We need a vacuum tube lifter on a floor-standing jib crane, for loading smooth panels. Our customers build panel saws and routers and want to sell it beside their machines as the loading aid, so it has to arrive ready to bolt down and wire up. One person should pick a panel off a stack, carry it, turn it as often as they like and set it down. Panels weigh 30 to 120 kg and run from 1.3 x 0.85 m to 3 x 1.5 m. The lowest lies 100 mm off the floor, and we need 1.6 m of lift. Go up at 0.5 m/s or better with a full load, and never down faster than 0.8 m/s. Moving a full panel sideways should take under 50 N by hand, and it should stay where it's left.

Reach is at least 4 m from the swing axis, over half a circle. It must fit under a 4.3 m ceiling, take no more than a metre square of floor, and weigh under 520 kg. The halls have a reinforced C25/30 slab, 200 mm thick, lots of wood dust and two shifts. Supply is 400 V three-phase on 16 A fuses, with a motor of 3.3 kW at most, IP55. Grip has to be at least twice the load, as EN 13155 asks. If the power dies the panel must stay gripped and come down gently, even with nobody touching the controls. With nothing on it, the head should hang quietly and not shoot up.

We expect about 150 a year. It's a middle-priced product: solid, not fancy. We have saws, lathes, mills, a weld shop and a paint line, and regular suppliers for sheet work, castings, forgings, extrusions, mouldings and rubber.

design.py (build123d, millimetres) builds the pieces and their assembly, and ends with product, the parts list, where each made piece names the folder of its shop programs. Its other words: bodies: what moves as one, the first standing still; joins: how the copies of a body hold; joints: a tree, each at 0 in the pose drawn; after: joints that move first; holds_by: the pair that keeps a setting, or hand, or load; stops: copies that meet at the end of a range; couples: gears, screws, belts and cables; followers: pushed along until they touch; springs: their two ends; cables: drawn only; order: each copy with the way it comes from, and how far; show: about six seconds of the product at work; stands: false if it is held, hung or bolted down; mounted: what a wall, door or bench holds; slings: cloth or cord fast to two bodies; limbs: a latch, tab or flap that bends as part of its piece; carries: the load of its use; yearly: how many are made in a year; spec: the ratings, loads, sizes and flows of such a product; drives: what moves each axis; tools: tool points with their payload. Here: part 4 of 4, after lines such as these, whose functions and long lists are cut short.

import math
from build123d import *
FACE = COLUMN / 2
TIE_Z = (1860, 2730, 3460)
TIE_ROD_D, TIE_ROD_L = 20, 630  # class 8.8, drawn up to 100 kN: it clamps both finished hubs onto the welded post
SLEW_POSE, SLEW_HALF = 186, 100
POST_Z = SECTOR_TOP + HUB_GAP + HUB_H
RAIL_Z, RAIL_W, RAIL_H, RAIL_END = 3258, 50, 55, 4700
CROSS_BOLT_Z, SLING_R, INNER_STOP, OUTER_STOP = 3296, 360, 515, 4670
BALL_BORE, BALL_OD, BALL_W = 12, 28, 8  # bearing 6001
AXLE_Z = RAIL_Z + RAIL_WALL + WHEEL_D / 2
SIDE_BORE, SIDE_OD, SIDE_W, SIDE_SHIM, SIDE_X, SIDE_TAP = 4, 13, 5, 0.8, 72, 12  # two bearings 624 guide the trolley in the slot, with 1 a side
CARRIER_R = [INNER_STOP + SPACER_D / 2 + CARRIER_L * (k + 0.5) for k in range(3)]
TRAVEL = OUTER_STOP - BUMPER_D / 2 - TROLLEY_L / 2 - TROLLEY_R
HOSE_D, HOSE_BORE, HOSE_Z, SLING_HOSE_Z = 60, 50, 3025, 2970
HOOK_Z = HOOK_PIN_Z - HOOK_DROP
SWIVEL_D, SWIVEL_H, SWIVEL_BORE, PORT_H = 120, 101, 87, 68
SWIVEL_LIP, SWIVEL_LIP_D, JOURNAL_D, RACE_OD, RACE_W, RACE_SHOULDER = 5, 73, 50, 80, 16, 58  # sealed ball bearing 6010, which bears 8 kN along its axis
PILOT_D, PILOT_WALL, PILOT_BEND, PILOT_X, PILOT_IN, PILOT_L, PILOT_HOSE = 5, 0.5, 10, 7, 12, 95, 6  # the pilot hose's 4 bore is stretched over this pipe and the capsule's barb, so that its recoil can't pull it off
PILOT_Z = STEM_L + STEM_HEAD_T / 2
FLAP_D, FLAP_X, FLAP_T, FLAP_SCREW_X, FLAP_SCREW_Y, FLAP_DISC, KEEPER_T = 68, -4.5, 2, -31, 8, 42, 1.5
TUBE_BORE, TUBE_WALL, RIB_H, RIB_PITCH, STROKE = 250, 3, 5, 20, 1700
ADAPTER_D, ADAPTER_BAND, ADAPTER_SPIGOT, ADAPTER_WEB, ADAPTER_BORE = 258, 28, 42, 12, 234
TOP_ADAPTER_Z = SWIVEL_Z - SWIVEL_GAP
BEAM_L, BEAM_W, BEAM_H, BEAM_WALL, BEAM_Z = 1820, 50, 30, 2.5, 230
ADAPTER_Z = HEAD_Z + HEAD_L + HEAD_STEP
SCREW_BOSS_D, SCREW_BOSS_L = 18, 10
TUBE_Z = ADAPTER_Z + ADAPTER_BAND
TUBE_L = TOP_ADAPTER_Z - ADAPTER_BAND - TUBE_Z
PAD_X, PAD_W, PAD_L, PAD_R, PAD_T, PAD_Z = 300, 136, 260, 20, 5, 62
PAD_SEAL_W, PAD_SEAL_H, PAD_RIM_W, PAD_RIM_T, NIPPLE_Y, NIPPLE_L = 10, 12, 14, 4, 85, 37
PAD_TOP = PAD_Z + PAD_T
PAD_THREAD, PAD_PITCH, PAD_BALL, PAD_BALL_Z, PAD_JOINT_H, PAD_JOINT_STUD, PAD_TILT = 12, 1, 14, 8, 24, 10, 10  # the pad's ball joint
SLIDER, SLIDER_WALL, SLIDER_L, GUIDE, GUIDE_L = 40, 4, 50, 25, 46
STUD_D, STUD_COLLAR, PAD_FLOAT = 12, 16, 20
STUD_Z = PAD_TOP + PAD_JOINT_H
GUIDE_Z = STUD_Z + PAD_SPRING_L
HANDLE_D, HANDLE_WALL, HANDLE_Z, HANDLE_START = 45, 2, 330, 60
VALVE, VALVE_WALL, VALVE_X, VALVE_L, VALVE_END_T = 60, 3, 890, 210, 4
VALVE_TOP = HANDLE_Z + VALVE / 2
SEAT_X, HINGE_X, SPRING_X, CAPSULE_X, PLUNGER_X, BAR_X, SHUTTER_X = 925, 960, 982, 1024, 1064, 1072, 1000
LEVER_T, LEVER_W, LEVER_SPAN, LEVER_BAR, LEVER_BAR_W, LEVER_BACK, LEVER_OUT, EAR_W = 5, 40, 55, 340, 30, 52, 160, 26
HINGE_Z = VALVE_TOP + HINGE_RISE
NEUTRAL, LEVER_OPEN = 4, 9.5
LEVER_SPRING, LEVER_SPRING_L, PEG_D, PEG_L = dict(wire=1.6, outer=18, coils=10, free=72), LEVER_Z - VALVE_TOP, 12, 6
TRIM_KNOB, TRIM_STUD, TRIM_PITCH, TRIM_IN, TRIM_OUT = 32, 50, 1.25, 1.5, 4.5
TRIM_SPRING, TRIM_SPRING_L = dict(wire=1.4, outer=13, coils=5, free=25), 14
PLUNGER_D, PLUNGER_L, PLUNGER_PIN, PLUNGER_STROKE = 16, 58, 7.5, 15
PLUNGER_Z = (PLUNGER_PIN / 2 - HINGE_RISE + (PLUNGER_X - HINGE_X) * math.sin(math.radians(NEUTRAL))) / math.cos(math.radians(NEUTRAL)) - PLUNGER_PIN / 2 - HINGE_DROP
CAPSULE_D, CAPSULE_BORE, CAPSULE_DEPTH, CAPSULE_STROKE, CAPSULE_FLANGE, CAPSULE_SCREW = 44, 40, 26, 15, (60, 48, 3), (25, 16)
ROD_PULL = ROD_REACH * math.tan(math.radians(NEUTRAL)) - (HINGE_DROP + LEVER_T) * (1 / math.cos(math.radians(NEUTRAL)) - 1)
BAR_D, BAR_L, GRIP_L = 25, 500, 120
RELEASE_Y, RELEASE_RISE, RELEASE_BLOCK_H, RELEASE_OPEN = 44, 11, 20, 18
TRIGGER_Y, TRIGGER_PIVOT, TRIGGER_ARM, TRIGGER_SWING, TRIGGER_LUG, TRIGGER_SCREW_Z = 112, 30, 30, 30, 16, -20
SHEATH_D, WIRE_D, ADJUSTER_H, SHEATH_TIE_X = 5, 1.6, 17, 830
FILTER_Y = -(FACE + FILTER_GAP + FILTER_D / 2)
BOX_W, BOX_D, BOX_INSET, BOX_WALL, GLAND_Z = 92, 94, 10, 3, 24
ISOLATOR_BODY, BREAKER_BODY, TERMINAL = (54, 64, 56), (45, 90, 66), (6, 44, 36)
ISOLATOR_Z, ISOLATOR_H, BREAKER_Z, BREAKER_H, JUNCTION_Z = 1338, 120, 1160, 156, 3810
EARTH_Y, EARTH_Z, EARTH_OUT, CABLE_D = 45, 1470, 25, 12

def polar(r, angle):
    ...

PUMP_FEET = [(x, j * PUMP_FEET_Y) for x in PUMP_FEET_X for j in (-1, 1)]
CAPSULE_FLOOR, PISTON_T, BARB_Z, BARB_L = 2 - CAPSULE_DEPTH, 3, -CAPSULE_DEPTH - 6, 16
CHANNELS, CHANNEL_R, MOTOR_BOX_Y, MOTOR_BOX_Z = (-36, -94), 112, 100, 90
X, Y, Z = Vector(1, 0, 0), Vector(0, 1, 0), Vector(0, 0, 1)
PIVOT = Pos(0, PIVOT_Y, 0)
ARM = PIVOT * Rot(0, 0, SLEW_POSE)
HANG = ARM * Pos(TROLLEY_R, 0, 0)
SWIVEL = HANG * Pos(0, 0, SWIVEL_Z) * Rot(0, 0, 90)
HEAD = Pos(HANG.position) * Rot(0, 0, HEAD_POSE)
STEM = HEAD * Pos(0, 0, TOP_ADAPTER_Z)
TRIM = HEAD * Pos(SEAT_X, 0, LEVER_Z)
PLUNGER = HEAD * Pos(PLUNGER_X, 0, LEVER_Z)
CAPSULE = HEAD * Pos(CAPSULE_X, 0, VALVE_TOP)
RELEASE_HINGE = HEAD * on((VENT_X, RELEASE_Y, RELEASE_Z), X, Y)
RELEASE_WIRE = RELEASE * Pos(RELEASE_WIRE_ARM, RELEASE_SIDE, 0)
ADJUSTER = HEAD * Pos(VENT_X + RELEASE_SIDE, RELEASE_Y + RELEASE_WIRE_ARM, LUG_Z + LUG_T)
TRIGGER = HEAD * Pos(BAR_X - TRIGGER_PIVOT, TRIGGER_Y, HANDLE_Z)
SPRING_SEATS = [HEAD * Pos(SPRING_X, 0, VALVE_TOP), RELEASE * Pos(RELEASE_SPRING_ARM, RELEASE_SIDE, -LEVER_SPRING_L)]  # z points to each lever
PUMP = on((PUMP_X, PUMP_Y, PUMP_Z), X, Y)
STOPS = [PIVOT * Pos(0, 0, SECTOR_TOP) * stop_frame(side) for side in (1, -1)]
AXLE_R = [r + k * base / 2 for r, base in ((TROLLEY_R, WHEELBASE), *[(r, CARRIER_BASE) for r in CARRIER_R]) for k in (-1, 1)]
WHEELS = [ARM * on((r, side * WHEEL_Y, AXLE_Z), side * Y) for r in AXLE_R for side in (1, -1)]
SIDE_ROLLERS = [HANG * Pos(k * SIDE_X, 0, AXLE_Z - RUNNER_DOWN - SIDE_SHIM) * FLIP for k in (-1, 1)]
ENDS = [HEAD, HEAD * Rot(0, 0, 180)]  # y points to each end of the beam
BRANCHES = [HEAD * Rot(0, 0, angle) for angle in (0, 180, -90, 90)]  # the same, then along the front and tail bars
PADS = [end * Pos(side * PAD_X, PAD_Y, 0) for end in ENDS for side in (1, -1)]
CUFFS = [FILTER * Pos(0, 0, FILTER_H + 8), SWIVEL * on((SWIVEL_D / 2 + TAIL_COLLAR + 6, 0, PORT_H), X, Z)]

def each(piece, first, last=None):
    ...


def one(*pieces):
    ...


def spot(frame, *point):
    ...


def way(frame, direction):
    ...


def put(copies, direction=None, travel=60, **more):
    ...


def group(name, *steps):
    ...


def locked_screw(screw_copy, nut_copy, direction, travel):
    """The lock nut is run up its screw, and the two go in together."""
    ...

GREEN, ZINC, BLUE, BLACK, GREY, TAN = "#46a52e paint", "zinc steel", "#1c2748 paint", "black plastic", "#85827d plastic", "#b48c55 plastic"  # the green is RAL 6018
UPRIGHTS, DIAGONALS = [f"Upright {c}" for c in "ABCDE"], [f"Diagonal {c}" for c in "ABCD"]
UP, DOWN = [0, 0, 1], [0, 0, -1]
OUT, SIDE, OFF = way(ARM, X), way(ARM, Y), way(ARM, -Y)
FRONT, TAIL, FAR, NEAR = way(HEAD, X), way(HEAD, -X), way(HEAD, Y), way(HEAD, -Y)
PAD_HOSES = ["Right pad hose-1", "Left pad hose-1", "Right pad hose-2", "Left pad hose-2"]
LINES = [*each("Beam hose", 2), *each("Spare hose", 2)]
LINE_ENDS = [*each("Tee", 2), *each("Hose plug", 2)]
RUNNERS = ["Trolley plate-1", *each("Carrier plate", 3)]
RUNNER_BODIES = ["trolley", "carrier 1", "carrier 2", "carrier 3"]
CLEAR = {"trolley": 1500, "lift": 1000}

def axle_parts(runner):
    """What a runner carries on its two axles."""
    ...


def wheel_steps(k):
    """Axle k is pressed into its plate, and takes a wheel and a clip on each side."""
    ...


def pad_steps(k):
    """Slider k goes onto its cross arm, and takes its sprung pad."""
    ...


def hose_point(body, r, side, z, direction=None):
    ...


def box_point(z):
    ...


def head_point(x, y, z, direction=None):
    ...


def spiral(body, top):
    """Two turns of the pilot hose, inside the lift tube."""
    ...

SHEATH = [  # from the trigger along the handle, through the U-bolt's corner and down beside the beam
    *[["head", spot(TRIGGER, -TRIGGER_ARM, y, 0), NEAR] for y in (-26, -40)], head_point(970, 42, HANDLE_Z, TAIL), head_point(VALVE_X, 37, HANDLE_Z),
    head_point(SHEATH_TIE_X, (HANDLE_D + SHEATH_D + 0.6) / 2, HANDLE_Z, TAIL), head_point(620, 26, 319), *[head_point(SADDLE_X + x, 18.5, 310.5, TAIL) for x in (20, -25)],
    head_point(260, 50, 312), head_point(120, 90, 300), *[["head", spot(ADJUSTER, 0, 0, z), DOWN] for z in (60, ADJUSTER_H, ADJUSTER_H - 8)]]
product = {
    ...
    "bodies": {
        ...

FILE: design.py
        "trolley": [*one("Trolley plate", "Trolley buffer", "Hook", "Hook latch", "Hook bolt", "Hook nut", "Eye bolt", "Eye nut", "Swivel housing", "Swivel cap", "Cap O-ring", "Hose tail", "Shaft seal",
                         "Swivel outer ring"), *axle_parts(1), *[copy for piece in ("shim", "inner ring", "screw") for copy in each(f"Side roller {piece}", 2)], *each("Cap screw", 4), "Hose cuff-2", "Main clip-2"],
        **{f"carrier {k}": [f"Carrier plate-{k}", *axle_parts(k + 1), f"Snap link-{k}", f"Hose strap-{k}"] for k in (1, 2, 3)},
        **{f"wheel {k}": [f"Wheel-{k}", f"Wheel outer ring-{k}"] for k in range(1, len(WHEELS) + 1)},
        **{f"side roller {k}": [f"Side roller outer ring-{k}"] for k in (1, 2)},
        "swivel": [*one("Swivel stem", "Swivel inner ring", "Pilot pipe", "Check flap", "Flap disc", "Flap keeper", "Stem O-ring", "Top adapter", "Stem nut", "Lift tube"), *each("Flap screw", 2),
                   "Tube clamp-2", "Top sleeve-1"],
        "head": [*one("Bottom adapter", "Tube clamp", "Tube sleeve", "Head tube", "Handle tube", "Gauge boss", "Gauge", "Valve neck", "Valve box", "Valve end", "Handlebar", "Hinge block",
                      "Valve seat", "Capsule", "Release block", "Cable lug", "Cable adjuster", "Trigger bracket", "Trigger screw", "Sheath tie", "Hover knob",
                      "Pot trough", "Pot lid", "Beam", "Front bar", "Tail bar", "Stay plate", "Saddle tube",
                      "U-bolt", "Lower weight", "Upper weight", "Head O-ring", "Head flange", "Head gasket", "Shutter stud", "Throttle boss", "Throttle screw", "Throttle nut", "Throttle disc"),
                 *[copy for piece, count in {"Head screw": 4, "Grip": 2, "Pot cheek": 2, "Hose stub": 4, "Beam end": 3, "U-bolt nut": 2, "Weight screw": 2, "Cross arm": 2,
                                             "Hanger cheek": 4, "Hanger block": 2, "Hanger bolt": 6, "Hanger nut": 6, "Tube plug": 6, "Pad slider": 4, "Slider screw": 4, "Pad guide": 4,
                                             "Pad spring": 4, "Line clip": 8, "Hose tie": 4, "Tee clip": 4, "Pad clip": 4, "Gasket washer": 4, "Flange screw": 4, "Slider boss": 4,
                                             "Slider nut": 4, "Arm stop screw": 4, "Arm stop nut": 4, "Hinge pin": 2, "Hinge clip": 2, "Lever spring": 2, "Capsule screw": 2}.items() for copy in each(piece, count)],
                 "Spring peg-1", "Spring peg-3", *LINES, *LINE_ENDS, *PAD_HOSES],

        "lever": [*one("Lever", "Trim boss", "Trim spring", "Lever plunger"), *each("Plunger nut", 2), "Spring peg-2"],
        "gate": one("Trim knob", "Gate", "Gate nut"),
        "plunger": one("Plunger pin"),
        "capsule rod": one("Capsule rod", "Rod nut"),
        "shutter": one("Hover shutter"),
        "trigger": one("Trigger"),
        "release": [*one("Release lever", "Release disc", "Release seal", "Release washer", "Release screw", "Release nut", "Cable nipple"), "Spring peg-4"],
        **{f"stud {k}": [f"Pad {piece}-{k}" for piece in ("stud", "ball", "washer", "nut")] for k in (1, 2, 3, 4)},
        **{f"pad {k}": [f"Pad {piece}-{k}" for piece in ("plate", "rim", "seal", "nipple", "socket")] for k in (1, 2, 3, 4)},
        "rotor": one("Blower rotor"),
    },
    "joins": [
        # MAG fillet welds
        *[["Column-1", copy, "weld"] for copy in (*one("Base plate", "Column lid", "Sector plate"), *each("Foot gusset", 4), *each("Sector gusset", 2))],
        *[["Base plate-1", copy, "weld"] for copy in each("Foot gusset", 4)],
        *[["Sector plate-1", copy, "weld"] for copy in each("Sector gusset", 2)],
        ["Column lid-1", "Top plate-1", "weld"],
        *[["Root post-1", copy, "weld"] for copy in one("Rail", "Top chord", "Diagonal A")],
        *[[chord, web, "weld"] for chord in one("Rail", "Top chord") for web in one(*UPRIGHTS, *DIAGONALS)],
        *[[f"{upright}-1", f"{diagonal}-1", "weld"] for upright, diagonal in zip(UPRIGHTS, DIAGONALS[1:])],
        ["Top chord-1", "Chord cap-1", "weld"], ["Rail-1", "Striker-1", "weld"], ["Head tube-1", "Head flange-1", "weld"],
        *[["Handle tube-1", copy, "weld"] for copy in one("Head tube", "Gauge boss", "Valve neck")],
        *[["Valve box-1", copy, "weld"] for copy in one("Valve neck", "Valve end", "Handlebar", "Hinge block", "Valve seat", "Spring peg", "Shutter stud")],
        ["Lever-1", "Trim boss-1", "weld"], ["Lever-1", "Spring peg-2", "weld"], ["Cable lug-1", "Spring peg-3", "weld"], ["Release lever-1", "Spring peg-4", "weld"],
        *[["Pot trough-1", copy, "weld"] for copy in (*each("Pot cheek", 2), *one("Pot lid", "Beam", "Throttle boss", "Release block", "Cable lug"), *each("Hose stub", 2))],
        *[[f"Pot cheek-{k}", copy, "weld"] for k, bar in ((1, "Front bar-1"), (2, "Tail bar-1")) for copy in ("Pot lid-1", bar, f"Hose stub-{k + 2}")],
        *[[bar, f"Beam end-{k}", "weld"] for k, bar in enumerate(one("Beam", "Beam", "Tail bar"), 1)],
        ["Front bar-1", "Stay plate-1", "weld"], ["Stay plate-1", "Saddle tube-1", "weld"],
        *[[f"Cross arm-{(k + 1) // 2}", f"Hanger cheek-{k}", "weld"] for k in (1, 2, 3, 4)],
        *[[f"Pad {a}-{k}", f"Pad {b}-{k}", how] for k in (1, 2, 3, 4) for a, b, how in (("slider", "guide", "weld"), ("plate", "rim", "weld"), ("plate", "nipple", "weld"), ("plate", "seal", "glue"))],
        *[[f"Pad slider-{k}", f"Slider boss-{k}", "weld"] for k in (1, 2, 3, 4)],
        ["Check flap-1", "Flap disc-1", "glue"], ["Swivel stem-1", "Pilot pipe-1", "glue"],
        # Fits. Screws without a lock nut, the tie rod's nuts, the buffers, the pads' ball joints and the throttle's disc go on with thread locker.
        *[[f"Pivot hub-{k}", f"Pivot outer ring-{k}", "press"] for k in (1, 2)],
        *[[RUNNERS[(k - 1) // 2], f"Axle-{k}", "press"] for k in range(1, len(AXLE_R) + 1)],
        *[join for k in range(1, len(WHEELS) + 1) for join in ([f"Wheel-{k}", f"Wheel outer ring-{k}", "press"], [f"Axle-{(k + 1) // 2}", f"Wheel clip-{k}", "snap"])],
        *[[f"Hinge pin-{k}", f"Hinge clip-{k}", "snap"] for k in (1, 2)],
        *[["Swivel housing-1", copy, "press"] for copy in one("Hose tail", "Swivel outer ring", "Shaft seal")],
        ["Rail spacer-4", "Stop sleeve-1", "press"], ["Trigger bracket-1", "Handlebar-1", "clamp"], ["Sheath tie-1", "Handle tube-1", "tie"],
        *[["Handlebar-1", copy, "press"] for copy in each("Grip", 2)],
        *[[tube_copy, f"Tube plug-{k}", "press"] for k, tube_copy in enumerate(("Cross arm-1", "Cross arm-1", "Cross arm-2", "Cross arm-2", "Saddle tube-1", "Saddle tube-1"), 1)],
        ["Hook-1", "Eye bolt-1", "linked"],
        # The sling is hitched tight round its spacer. A snap link is hooked in by its sprung gate, and swings with its strap
        *[[f"{piece}-{k}", f"Snap link-{k}", how] for k in (1, 2, 3) for piece, how in (("Carrier plate", "snap"), ("Hose strap", "tie"))],
        *[join for k, (adapter, sleeve) in enumerate((one("Bottom adapter", "Tube sleeve"), one("Top adapter", "Top sleeve")), 1)
          for join in ([adapter, "Lift tube-1", "press"], [f"Tube clamp-{k}", "Lift tube-1", "clamp"], [adapter, sleeve, "press"])],
        *[join for k, (line, end, bar) in enumerate(zip(LINES, LINE_ENDS, one("Beam", "Beam", "Front bar", "Tail bar")), 1)
          for join in ([line, f"Hose stub-{k}", "press"], [line, end, "press"], [f"Line clip-{2 * k - 1}", line, "clamp"], [f"Line clip-{2 * k}", line, "clamp"], [f"Hose tie-{k}", bar, "tie"])],
        *[join for k, branch in enumerate(PAD_HOSES, 1)
          for join in ([branch, f"Tee-{(k + 1) // 2}", "press"], [branch, f"Pad nipple-{k}", "press"], [f"Tee clip-{k}", branch, "clamp"], [f"Pad clip-{k}", branch, "clamp"])],
        *[join for k, (end, port) in enumerate(zip(("Hose cuff-1", "Hose cuff-2", "Pump hose-1", "Pump hose-1"), one("Filter housing", "Hose tail", "Filter housing", "Blower housing")), 1)
          for join in ([end, port, "press"], [f"Main clip-{k}", end, "clamp"])],
        *[["Filter band-1", copy, "clamp"] for copy in one("Filter housing", "Filter bracket")],
        *[["Column-1", copy, "tie"] for copy in each("Column tie", 3)],
    ],
    "joints": [
        {"name": "slew", "type": "hinge", "on": "column", "moves": "arm", "at": spot(PIVOT, 0, 0, POST_Z), "axis": UP, "range": [270 - SLEW_HALF - SLEW_POSE, 270 + SLEW_HALF - SLEW_POSE],
         "after": CLEAR, "holds_by": one("Brake pad", "Sector plate")},
        {"name": "trolley", "type": "slide", "on": "arm", "moves": "trolley", "at": spot(HANG, 0, 0, AXLE_Z), "axis": OUT, "range": [0, TRAVEL], "holds_by": "hand"},
        *[{"name": f"carrier {k}", "type": "slide", "on": "arm", "moves": f"carrier {k}", "at": spot(ARM, r, 0, AXLE_Z), "axis": OUT, "range": [0, TRAVEL * k / 4]} for k, r in enumerate(CARRIER_R, 1)],
        *[{"name": f"wheel {k}", "type": "hinge", "on": RUNNER_BODIES[(k - 1) // 4], "moves": f"wheel {k}", "at": spot(place, 0, 0, BALL_W / 2), "axis": SIDE} for k, place in enumerate(WHEELS, 1)],
        *[{"name": f"side roller {k}", "type": "hinge", "on": "trolley", "moves": f"side roller {k}", "at": spot(place, 0, 0, SIDE_W / 2), "axis": UP} for k, place in enumerate(SIDE_ROLLERS, 1)],
        {"name": "swivel", "type": "hinge", "on": "trolley", "moves": "swivel", "at": spot(SWIVEL, 0, 0, SWIVEL_LIP + RACE_W / 2), "axis": UP, "after": CLEAR, "holds_by": "hand"},
        {"name": "lift", "type": "slide", "on": "swivel", "moves": "head", "at": spot(HEAD, 0, 0, TUBE_Z + TUBE_L / 2), "axis": UP, "range": [0, STROKE]},
        {"name": "lever", "type": "hinge", "on": "head", "moves": "lever", "at": spot(HEAD, HINGE_X, 0, HINGE_Z), "axis": FAR, "range": [0, LEVER_OPEN]},
        {"name": "trim", "type": "screw", "on": "lever", "moves": "gate", "at": spot(TRIM, 0, 0, -SCREW_BOSS_L / 2), "axis": UP, "pitch": TRIM_PITCH,
         "range": [-360 * TRIM_IN / TRIM_PITCH, 360 * TRIM_OUT / TRIM_PITCH], "after": {"lever": NEUTRAL}, "holds_by": one("Trim spring", "Trim knob")},
        {"name": "plunger", "type": "slide", "on": "lever", "moves": "plunger", "at": spot(PLUNGER, 0, 0, PLUNGER_Z + PLUNGER_STROKE), "axis": UP, "range": [0, PLUNGER_STROKE]},
        {"name": "capsule", "type": "slide", "on": "head", "moves": "capsule rod", "at": spot(CAPSULE, 0, 0, 0), "axis": UP, "range": [-ROD_PULL, CAPSULE_STROKE - ROD_PULL]},
        {"name": "trigger", "type": "hinge", "on": "head", "moves": "trigger", "at": spot(TRIGGER, 0, 0, 0), "axis": DOWN, "range": [0, TRIGGER_SWING], "holds_by": "hand"},
        {"name": "release", "type": "hinge", "on": "head", "moves": "release", "at": spot(RELEASE_HINGE, 0, 0, 0), "axis": FRONT, "range": [0, RELEASE_OPEN]},
        {"name": "hover", "type": "hinge", "on": "head", "moves": "shutter", "at": spot(HEAD, SHUTTER_X, -VALVE / 2, HANDLE_Z), "axis": NEAR, "holds_by": one("Hover knob", "Hover shutter")},
        *[{"name": f"stud {k}", "type": "slide", "on": "head", "moves": f"stud {k}", "at": spot(place, 0, 0, GUIDE_Z + GUIDE_L / 2), "axis": UP, "range": [0, PAD_FLOAT]} for k, place in enumerate(PADS, 1)],
        *[{"name": f"pad {k}", "type": "ball", "on": f"stud {k}", "moves": f"pad {k}", "at": spot(place, 0, 0, PAD_TOP + PAD_BALL_Z), "axis": UP,
           "range": dict.fromkeys(("tilt", "lean", "turn"), [-PAD_TILT, PAD_TILT]), "holds_by": [f"Pad ball-{k}", f"Pad socket-{k}"]} for k, place in enumerate(PADS, 1)],
        {"name": "blower", "type": "hinge", "on": "column", "moves": "rotor", "at": spot(PUMP, 0, 0, 120), "axis": [1, 0, 0]},
    ],
    "stops": [
        {"joint": "slew", "at": 270 + SLEW_HALF - SLEW_POSE, "between": ["Striker-1", "Slew buffer-1"]},
        {"joint": "slew", "at": 270 - SLEW_HALF - SLEW_POSE, "between": ["Striker-1", "Slew buffer-2"]},
        {"joint": "trolley", "at": 0, "between": ["Trolley buffer-1", "Carrier plate-3"]},
        {"joint": "trolley", "at": TRAVEL, "between": ["Trolley plate-1", "Stop sleeve-1"]},
        {"joint": "lever", "at": 0, "between": one("Gate", "Valve seat")},
        {"joint": "lever", "at": LEVER_OPEN, "between": one("Lever", "Valve end")},
        {"joint": "trim", "at": 360 * TRIM_OUT / TRIM_PITCH, "between": one("Gate nut", "Trim boss")},
        {"joint": "release", "at": 0, "between": one("Release seal", "Pot trough")},
        *[{"joint": f"stud {k}", "at": at, "between": [f"{piece}-{k}", f"Pad guide-{k}"]} for k in (1, 2, 3, 4) for at, piece in ((0, "Pad washer"), (PAD_FLOAT, "Pad stud"))],
    ],
    "couples": [
        *[{"follows": f"carrier {k}", "drive": "trolley", "ratio": k / 4, "cable": True} for k in (1, 2, 3)],
        {"follows": "release", "drive": "trigger", "ratio": RELEASE_OPEN / TRIGGER_SWING, "cable": True},
    ],
    "limbs": [{"name": "check flap", "of": "Check flap-1", "box": [[FLAP_SCREW_X + 6, -40, -1], [40, 40, 3]], "at": [FLAP_SCREW_X + 6, 0, FLAP_T / 2], "axis": [0, -1, 0], "range": [0, 45],
               "with": ["Flap disc-1"]}],
    "followers": [{"joint": "plunger", "between": one("Plunger pin", "Valve box"), "toward": -1}, {"joint": "capsule", "between": one("Rod nut", "Lever"), "toward": -1}],
    "slings": [["Lift tube-1", "swivel", "head"], *[[branch, "head", f"pad {k}"] for k, branch in enumerate(PAD_HOSES, 1)]],
    "springs": [
        *[{"copy": f"Lever spring-{k}", "from": ["head", spot(place, 0, 0, 0)], "to": [body, spot(place, 0, 0, LEVER_SPRING_L)]} for k, (place, body) in enumerate(zip(SPRING_SEATS, ("lever", "release")), 1)],
        {"copy": "Trim spring-1", "from": ["lever", spot(TRIM, 0, 0, LEVER_T)], "to": ["gate", spot(TRIM, 0, 0, LEVER_T + TRIM_SPRING_L)]},
        *[{"copy": f"Pad spring-{k}", "from": [f"stud {k}", spot(place, 0, 0, STUD_Z)], "to": ["head", spot(place, 0, 0, GUIDE_Z)]} for k, place in enumerate(PADS, 1)],
    ],
    # The tube's 0.049 m2 gives 1960 N at -40 kPa, and 2200 N where the relief valve opens. Slew, trolley and swivel are pushed by hand.
    "drives": [
        {"joint": "lift", "by": ["Lift tube-1", "Tube sleeve-1"], "rated": 1960, "peak": 2200, "speed": 830},
        {"joint": "blower", "by": one("Blower stator", "Blower rotor"), "rated": 10.9, "peak": 30, "speed": 17400},
    ],
    "tools": [{"on": "Beam-1", "at": spot(HEAD, 0, 0, PAD_Z - PAD_SEAL_H), "payload_kg": 120}],
    # One supply: 400 V three-phase, 50 Hz, 7 A, from the hall's 16 A fuses to the junction box on the column's head.
    # 4 x 2.5 mm2 runs from there to the lockable isolator, on to the motor breaker, and to the blower's terminal box. Either knob cuts the only drive;
    # the check flap then shuts, the capsule lets the gate shut, and the load sinks slowly, still gripped, with no hand on the lever. The blower doesn't start again by itself.
    # The earth core has its own lug and screw on a bare spot of the column. There are no electric brakes, encoders or sensors.
    "cables": [
        {"d": HOSE_D, "finish": GREY, "through": [  # main suction hose, in four coils
            ["column", spot(CUFFS[0], 0, 0, 55), UP], ["column", [15, FILTER_Y + 15, 2160]],
            hose_point("arm", 80, 5, 2510), hose_point("arm", 190, 60, 2750), hose_point("arm", 300, 85, 2920), hose_point("arm", SLING_R, 0, SLING_HOSE_Z, -Y),
            hose_point("arm", 470, -180, 2890), hose_point("arm", 545, -265, 2640), hose_point("arm", 550, -195, 2360), hose_point("carrier 1", 550, 0, 2230),
            hose_point("carrier 1", 550, 200, 2340), hose_point("carrier 1", 545, 285, 2620), hose_point("carrier 1", 570, 190, 2910), hose_point("carrier 1", CARRIER_R[0], 0, HOSE_Z, -Y),
            hose_point("carrier 1", 630, -170, 2920), hose_point("carrier 1", 630, -255, 2600), hose_point("carrier 1", 635, -170, 2320), hose_point("carrier 2", 690, 40, 2200),
            hose_point("carrier 2", 750, 260, 2310), hose_point("carrier 2", 760, 330, 2590), hose_point("carrier 2", 760, 205, 2910), hose_point("carrier 2", CARRIER_R[1], 0, HOSE_Z, -Y),
            hose_point("carrier 2", 720, -150, 2915), hose_point("carrier 2", 700, -215, 2600), hose_point("carrier 2", 705, -115, 2310), hose_point("carrier 3", 780, 110, 2210),
            hose_point("carrier 3", 835, 325, 2330), hose_point("carrier 3", 855, 375, 2600), hose_point("carrier 3", 875, 235, 2910), hose_point("carrier 3", CARRIER_R[2], 0, HOSE_Z, -Y),
            hose_point("carrier 3", 840, -115, 2940), hose_point("carrier 3", 775, -80, 2710), hose_point("carrier 3", 760, 75, 2480), hose_point("trolley", 820, 230, 2390),
            hose_point("trolley", 960, 370, 2460), hose_point("trolley", 1030, 410, 2720), hose_point("trolley", 1050, 320, 2960), ["trolley", spot(CUFFS[1], 0, 0, 55), OFF]]},
        {"d": PILOT_HOSE, "finish": "#2a5caa plastic", "through": [
            *[["swivel", spot(STEM, PILOT_X, 0, PILOT_Z - PILOT_L + z), DOWN] for z in (12, -10)], *spiral("swivel", TOP_ADAPTER_Z - 120), *spiral("head", TUBE_Z + 260),
            head_point(0, 0, ADAPTER_Z + ADAPTER_WEB, DOWN), *[head_point(x, 0, VALVE_TOP + BARB_Z, FRONT) for x in (HANDLE_START - 10, CAPSULE_X - BARB_L, CAPSULE_X - 5)]]},
        {"d": SHEATH_D, "finish": BLACK, "through": SHEATH},  # release cable: its sheath and its wire
        {"d": WIRE_D, "finish": "stainless steel", "through": [["trigger", spot(TRIGGER, -TRIGGER_ARM, -7, 0), NEAR], *SHEATH, ["head", spot(ADJUSTER, 0, 0, -10), DOWN],
                                                               *[["release", spot(RELEASE_WIRE, 0, 0, z), DOWN] for z in (LEVER_T, LEVER_T + 12)]]},
        {"d": CABLE_D, "finish": "black rubber", "through": [  # supply
            *[box_point(JUNCTION_Z - drop) for drop in (TERMINAL[1] / 2, BOX_W / 2 + 20)], *[["column", [-FACE - CABLE_D / 2 - 0.5, 0, z], DOWN] for z in (3600, *TIE_Z[::-1], 1600)],
            *[box_point(ISOLATOR_Z + rise) for rise in (ISOLATOR_H / 2 + 20, ISOLATOR_BODY[1] / 2)]]},
        {"d": CABLE_D, "finish": "black rubber", "through": [box_point(ISOLATOR_Z - ISOLATOR_BODY[1] / 2), box_point(BREAKER_Z + BREAKER_BODY[1] / 2)]},  # isolator to breaker
        {"d": CABLE_D, "finish": "black rubber", "through": [  # motor
            *[box_point(BREAKER_Z - drop) for drop in (BREAKER_BODY[1] / 2, BREAKER_H / 2 + 20)], ["column", [-FACE - 10, 60, 800]], ["column", [-FACE - 5, 200, 600]], ["column", [-85, 370, 470]],
            *[["column", spot(PUMP, 0, y, MOTOR_BOX_Z), DOWN] for y in (175, MOTOR_BOX_Y + 14)]]},
        {"d": 4, "finish": "#9ab52a plastic", "through": [  # earth
            *[["column", [-FACE - GLAND_Z, EARTH_OUT, ISOLATOR_Z + rise], UP] for rise in (ISOLATOR_BODY[1] / 2, ISOLATOR_H / 2 + 12)], *[["column", [-FACE - 3, EARTH_Y, EARTH_Z - drop], UP] for drop in (20, 10)]]},
    ],
    "order": [
        put(each("Anchor", 10)),
        group("column", put("Base plate-1"), put("Column-1", UP), *[put(f"Foot gusset-{k + 1}", [*polar(1, 45 + 90 * k), 1]) for k in range(4)], put("Sector plate-1", [0, -1, 0], 80),
              put(each("Sector gusset", 2), [0, -1, -1]), put("Column lid-1", UP), put("Top plate-1", UP)),
        put(["@column"], UP, 80), put("Pump base-1", UP, 80), *[put(f"Anchor {piece}-{k}", UP) for k in range(1, 11) for piece in ("washer", "nut")],
        group("arm", put("Root post-1"), put("Rail-1", OUT), put(one(*UPRIGHTS), UP), put("Top chord-1", SIDE), put(one(*DIAGONALS), SIDE),
              put("Chord cap-1", OUT), put("Striker-1", DOWN),
              put("Pivot hub-1", UP), put("Pivot hub-2", DOWN), put("Tie rod-1", UP, TIE_ROD_L + 40), put("Tie nut-1", UP), put("Tie nut-2", DOWN),
              put(["Pivot outer ring-1", "Pivot inner ring-1"], UP), put(["Pivot outer ring-2", "Pivot inner ring-2"], DOWN),
              put("Bearing spacer-1", UP), put("Bearing spacer-2", DOWN)),
        put("@arm", OUT, 300), put("Upper pin-1", UP), put("Lower pin-1", DOWN), put(each("Upper pin screw", 4), UP), put(each("Lower pin screw", 4), DOWN),
        put("Grease nipple-1", UP), put("Grease nipple-2", DOWN),
        *[step for k, place in enumerate(STOPS, 1) for step in (
            group(f"stop {k}", put(f"Stop block-{k}"), put(f"Slew buffer-{k}", way(place, -Y), 25)), put(f"@stop {k}", UP, 80), put(each("Stop bolt", 2 * k - 1, 2 * k), UP, 90),
            put(each("Stop nut", 2 * k - 1, 2 * k), DOWN))],
        *[put(copy, UP, 100) for copy in one("Brake pad", "Brake spring", "Brake screw")],
        put(each("Rail spacer", 3), SIDE), put("Fender-1", SIDE), put(each("Fender washer", 3), SIDE), put(each("Fender bolt", 3), SIDE, 100), put(each("Rail washer", 3), OFF, 30), put(each("Rail nut", 3), OFF, 30),
        put("Hose sling-1", in_place="threaded"),
        *[step for k in (1, 2, 3) for step in (group(f"carrier {k}", put(f"Carrier plate-{k}"), *wheel_steps(2 * k + 1), *wheel_steps(2 * k + 2)), put(f"@carrier {k}", OUT, RAIL_END))],
        group("trolley", put("Trolley plate-1"), *wheel_steps(1), *wheel_steps(2), put("Trolley buffer-1", way(ARM, -X), 20),
              *[put(copies, DOWN, 30) for k in (1, 2) for copies in (f"Side roller shim-{k}", [f"Side roller inner ring-{k}", f"Side roller outer ring-{k}"], f"Side roller screw-{k}")]),
        put("@trolley", OUT, RAIL_END),
        put("Stop sleeve-1", OUT), put("Rail spacer-4", SIDE), put("Rail washer-5", SIDE), put("End bolt-1", SIDE, 80), put("Rail washer-4", OFF, 30), put("Rail nut-4", OFF, 30),
        put(each("Snap link", 3), in_place="opened"), put(each("Hose strap", 3), in_place="threaded"),
        group("frame", put("Pot trough-1"), put("Throttle boss-1", UP, 130), put("Beam-1", FAR, BEAM_L), put("Pot cheek-1", FRONT), put("Pot cheek-2", TAIL), put("Front bar-1", FRONT), put("Tail bar-1", TAIL),
              *[put(f"Hose stub-{k}", way(branch, Y)) for k, branch in enumerate(BRANCHES, 1)], put("Pot lid-1", UP), put("Beam end-1", FAR), put("Beam end-2", NEAR), put("Beam end-3", TAIL),
              put("Release block-1", DOWN), put("Cable lug-1", FRONT), put("Spring peg-3", DOWN), put("Stay plate-1", FRONT), put("Saddle tube-1", FRONT), put("Tube plug-5", FAR), put("Tube plug-6", NEAR),
              put("Lower weight-1", UP), put("Upper weight-1", UP), put(each("Weight screw", 2), DOWN, 140),
              *[step for k, (line, end, branch) in enumerate(zip(LINES, LINE_ENDS, BRANCHES), 1) for step in (
                  group(f"line {k}", put(line), put(f"Line clip-{2 * k - 1}", way(branch, -Y), 30), put(f"Line clip-{2 * k}", way(branch, Y), 30), put(end, way(branch, Y), 40)),
                  put(f"@line {k}", path=[way(branch, Y * 31), [0, 0, -80]]))],
              put(each("Hose tie", 4), in_place="tied"), put("Cable adjuster-1", UP, 20), put("Lever spring-2", DOWN),
              group("release", put("Release lever-1"), *[put(copy, UP) for copy in ("Spring peg-4", *one("Release disc", "Release seal", "Release washer", "Release screw"))], put("Release nut-1", DOWN)),
              put("@release", DOWN), put("Hinge pin-2", TAIL, 80), put("Hinge clip-2", DOWN, 40), put("Cable nipple-1", DOWN, 20),
              *[step for k, end in enumerate(ENDS, 1) for step in (
                  group(f"cross arm {k}", put(f"Cross arm-{k}"), put(each("Hanger cheek", 2 * k - 1, 2 * k), UP), *pad_steps(2 * k - 1), *pad_steps(2 * k),
                        put(f"Tube plug-{2 * k - 1}", way(end, X)), put(f"Tube plug-{2 * k}", way(end, -X))),
                  put(f"@cross arm {k}", DOWN, 130), put(f"Hanger block-{k}", UP), put(each("Hanger bolt", 3 * k - 2, 3 * k), way(end, X), 80), put(each("Hanger nut", 3 * k - 2, 3 * k), way(end, -X), 25))],
              put(PAD_HOSES, in_place="threaded"), put([*each("Tee clip", 4), *each("Pad clip", 4)], in_place="opened"),
              *locked_screw("Throttle screw-1", "Throttle nut-1", DOWN, 140), put("Throttle disc-1", UP), put("Head gasket-1", UP), put(each("Gasket washer", 4), UP),
              group("handle", put("Handle tube-1"), put("Head tube-1", TAIL), put("Head flange-1", DOWN), put("Gauge boss-1", UP), put("Valve neck-1", FRONT), put("Valve box-1", FRONT), put("Handlebar-1", FAR, BAR_L),
                    put("Valve end-1", FRONT), put("Hinge block-1", UP), put("Valve seat-1", UP), put("Spring peg-1", UP), put("Shutter stud-1", NEAR), put("Lever spring-1", UP),
                    put(one("Capsule", "Capsule rod"), UP), put(each("Capsule screw", 2), UP),
                    group("lever", put("Lever-1"), put(["Spring peg-2", "Trim boss-1"], DOWN), put("Trim spring-1", UP), put("Trim knob-1", UP), put("Gate nut-1", DOWN), put("Gate-1", DOWN),
                          put(one("Lever plunger", "Plunger pin"), UP), put("Plunger nut-1", DOWN), put("Plunger nut-2", UP)),
                    put("@lever", UP), put("Hinge pin-1", NEAR, 80), put("Hinge clip-1", TAIL, 20), put("Rod nut-1", UP), put("Hover shutter-1", NEAR), put("Hover knob-1", NEAR),
                    put(one("Trigger bracket", "Trigger"), FAR, 160), put("Trigger screw-1", FRONT, 30), put("Grip-1", FAR, 140), put("Grip-2", NEAR, 140), put("Gauge-1", UP)),
              put("@handle", UP, 100), put(each("Flange screw", 4), DOWN, 130), put("U-bolt-1", UP, 100), put(each("U-bolt nut", 2), DOWN, 20), put("Sheath tie-1", in_place="tied"),
              group("adapter", put("Bottom adapter-1"), put("Head O-ring-1", DOWN)), put("@adapter", UP), put(each("Head screw", 4), UP, 180),
              group("swivel", put("Swivel housing-1"), put("Hose tail-1", SIDE), put(one("Swivel outer ring", "Swivel inner ring"), UP, 110), put("Shaft seal-1", UP, 110),
                    group("stem", put("Swivel stem-1"), put("Pilot pipe-1", path=[way(STEM, X * (-PILOT_IN - 0.5)), [0, 0, -100]])), put("@stem", UP, 170),
                    put("Stem O-ring-1", DOWN, 80), put("Top adapter-1", DOWN, 80), put("Stem nut-1", DOWN, 80),
                    put("Check flap-1", UP, 80), put("Flap disc-1", UP, 80), put("Flap keeper-1", UP, 80), put(each("Flap screw", 2), UP, 80),
                    group("cap", put("Swivel cap-1"), put("Cap O-ring-1", DOWN),
                          group("hook", put("Eye bolt-1"), put("Hook-1", way(HANG, -X - Z), 60, turn={"at": spot(HANG, 0, 0, HOOK_Z), "axis": SIDE, "angle": 135}), put("Hook latch-1", SIDE, 30)),
                          put("@hook", UP), put("Eye nut-1", DOWN)),
                    put("@cap", UP), put(each("Cap screw", 4), UP)),
              # Each clamp is drawn up on its adapter before the sleeve is pulled over it.
              put("Lift tube-1", UP, 80), put("Tube clamp-1", in_place="opened"), put("Tube sleeve-1", UP, TUBE_L + 20),
              put("@swivel", UP, 80), put("Tube clamp-2", in_place="opened"), put("Top sleeve-1", UP, 350)),
        put("@frame", path=[[0, 0, -35], way(ARM, X * 1500)]), put("Hook bolt-1", SIDE), put("Hook nut-1", OFF, 30),
        put("Filter bracket-1", [0, -1, 0]), put(each("Bracket screw", 2), [0, -1, 0]),
        put([*one("Filter housing", "Filter bowl", "Filter element"), *each("Filter catch", 3)], [0, -1, 0], 200), put("Filter band-1", in_place="opened"),
        put(each("Pump mount", 4), UP), put([*one("Blower housing", "Blower motor", "Blower stator", "Blower rotor", "Blower cowl"), *each("Blower bearing", 2)], UP, 400),
        *[put(f"Mount nut-{k}", path=[[0, 0, 14], [0, math.copysign(90, y), 0]]) for k, (_, y) in enumerate(PUMP_FEET, 1)], put("Relief valve-1", UP),
        *[put(one(f"{unit} base", f"{unit} switch", f"{unit} lid", f"{unit} knob"), [-1, 0, 0]) for unit in ("Isolator", "Breaker")],
        put(one("Junction box", "Junction terminals", "Junction lid"), [-1, 0, 0]),
        put(each("Box screw", 12), [-1, 0, 0], 120), *[put(copy, [-1, 0, 0]) for copy in one("Earth lug", "Earth washer", "Earth screw")], put(each("Column tie", 3), in_place="tied"),
        put("Hose cuff-1", UP), put("Hose cuff-2", SIDE), put("Pump hose-1", in_place="threaded"), put(each("Main clip", 4), in_place="opened"),
    ],
    "show": [
        {"move": {"lift": 1000, "trolley": 500, "blower": 1440}, "seconds": 1.7},
        {"move": {"lever": NEUTRAL, "trolley": 2400, "slew": 60, "lift": 1300, "blower": 2880}, "seconds": 1.9},
        {"move": {"slew": 110, "swivel": 120, "blower": 4320}, "seconds": 1.3},
        {"move": {"lever": LEVER_OPEN, "lift": 300, "blower": 5760}, "seconds": 1.5},
        {"move": {"trigger": TRIGGER_SWING, "blower": 6120}, "seconds": 0.3},
        {"move": {"lever": 0, "lift": 420, "blower": 7200}, "seconds": 1},
    ],
    "carries": [{"on": each("Pad plate", 4), "newtons": 1180}],
    "stands": False,
    "mounted": [*one("Base plate", "Pump base"), *each("Anchor", 10)],
    "spec": {
        "grams": 476000,
        "volts": 400, "watts": 3300, "ip": 55,
        "work": [{"drive": "lift", "by": "fluid", "out": "lift", "travel": STROKE, "newtons": 1180, "rated": 2200}],  # at the relief valve's setting
        "flows": [{"of": "air", "bar": 0.45, "in": spot(STEM, 0, 0, -10), "out": spot(SWIVEL, SWIVEL_D / 2 + 25, 0, PORT_H), "open": {"check flap": 45}, "shut": {"check flap": 0}, "bore": 20}],
    },
}
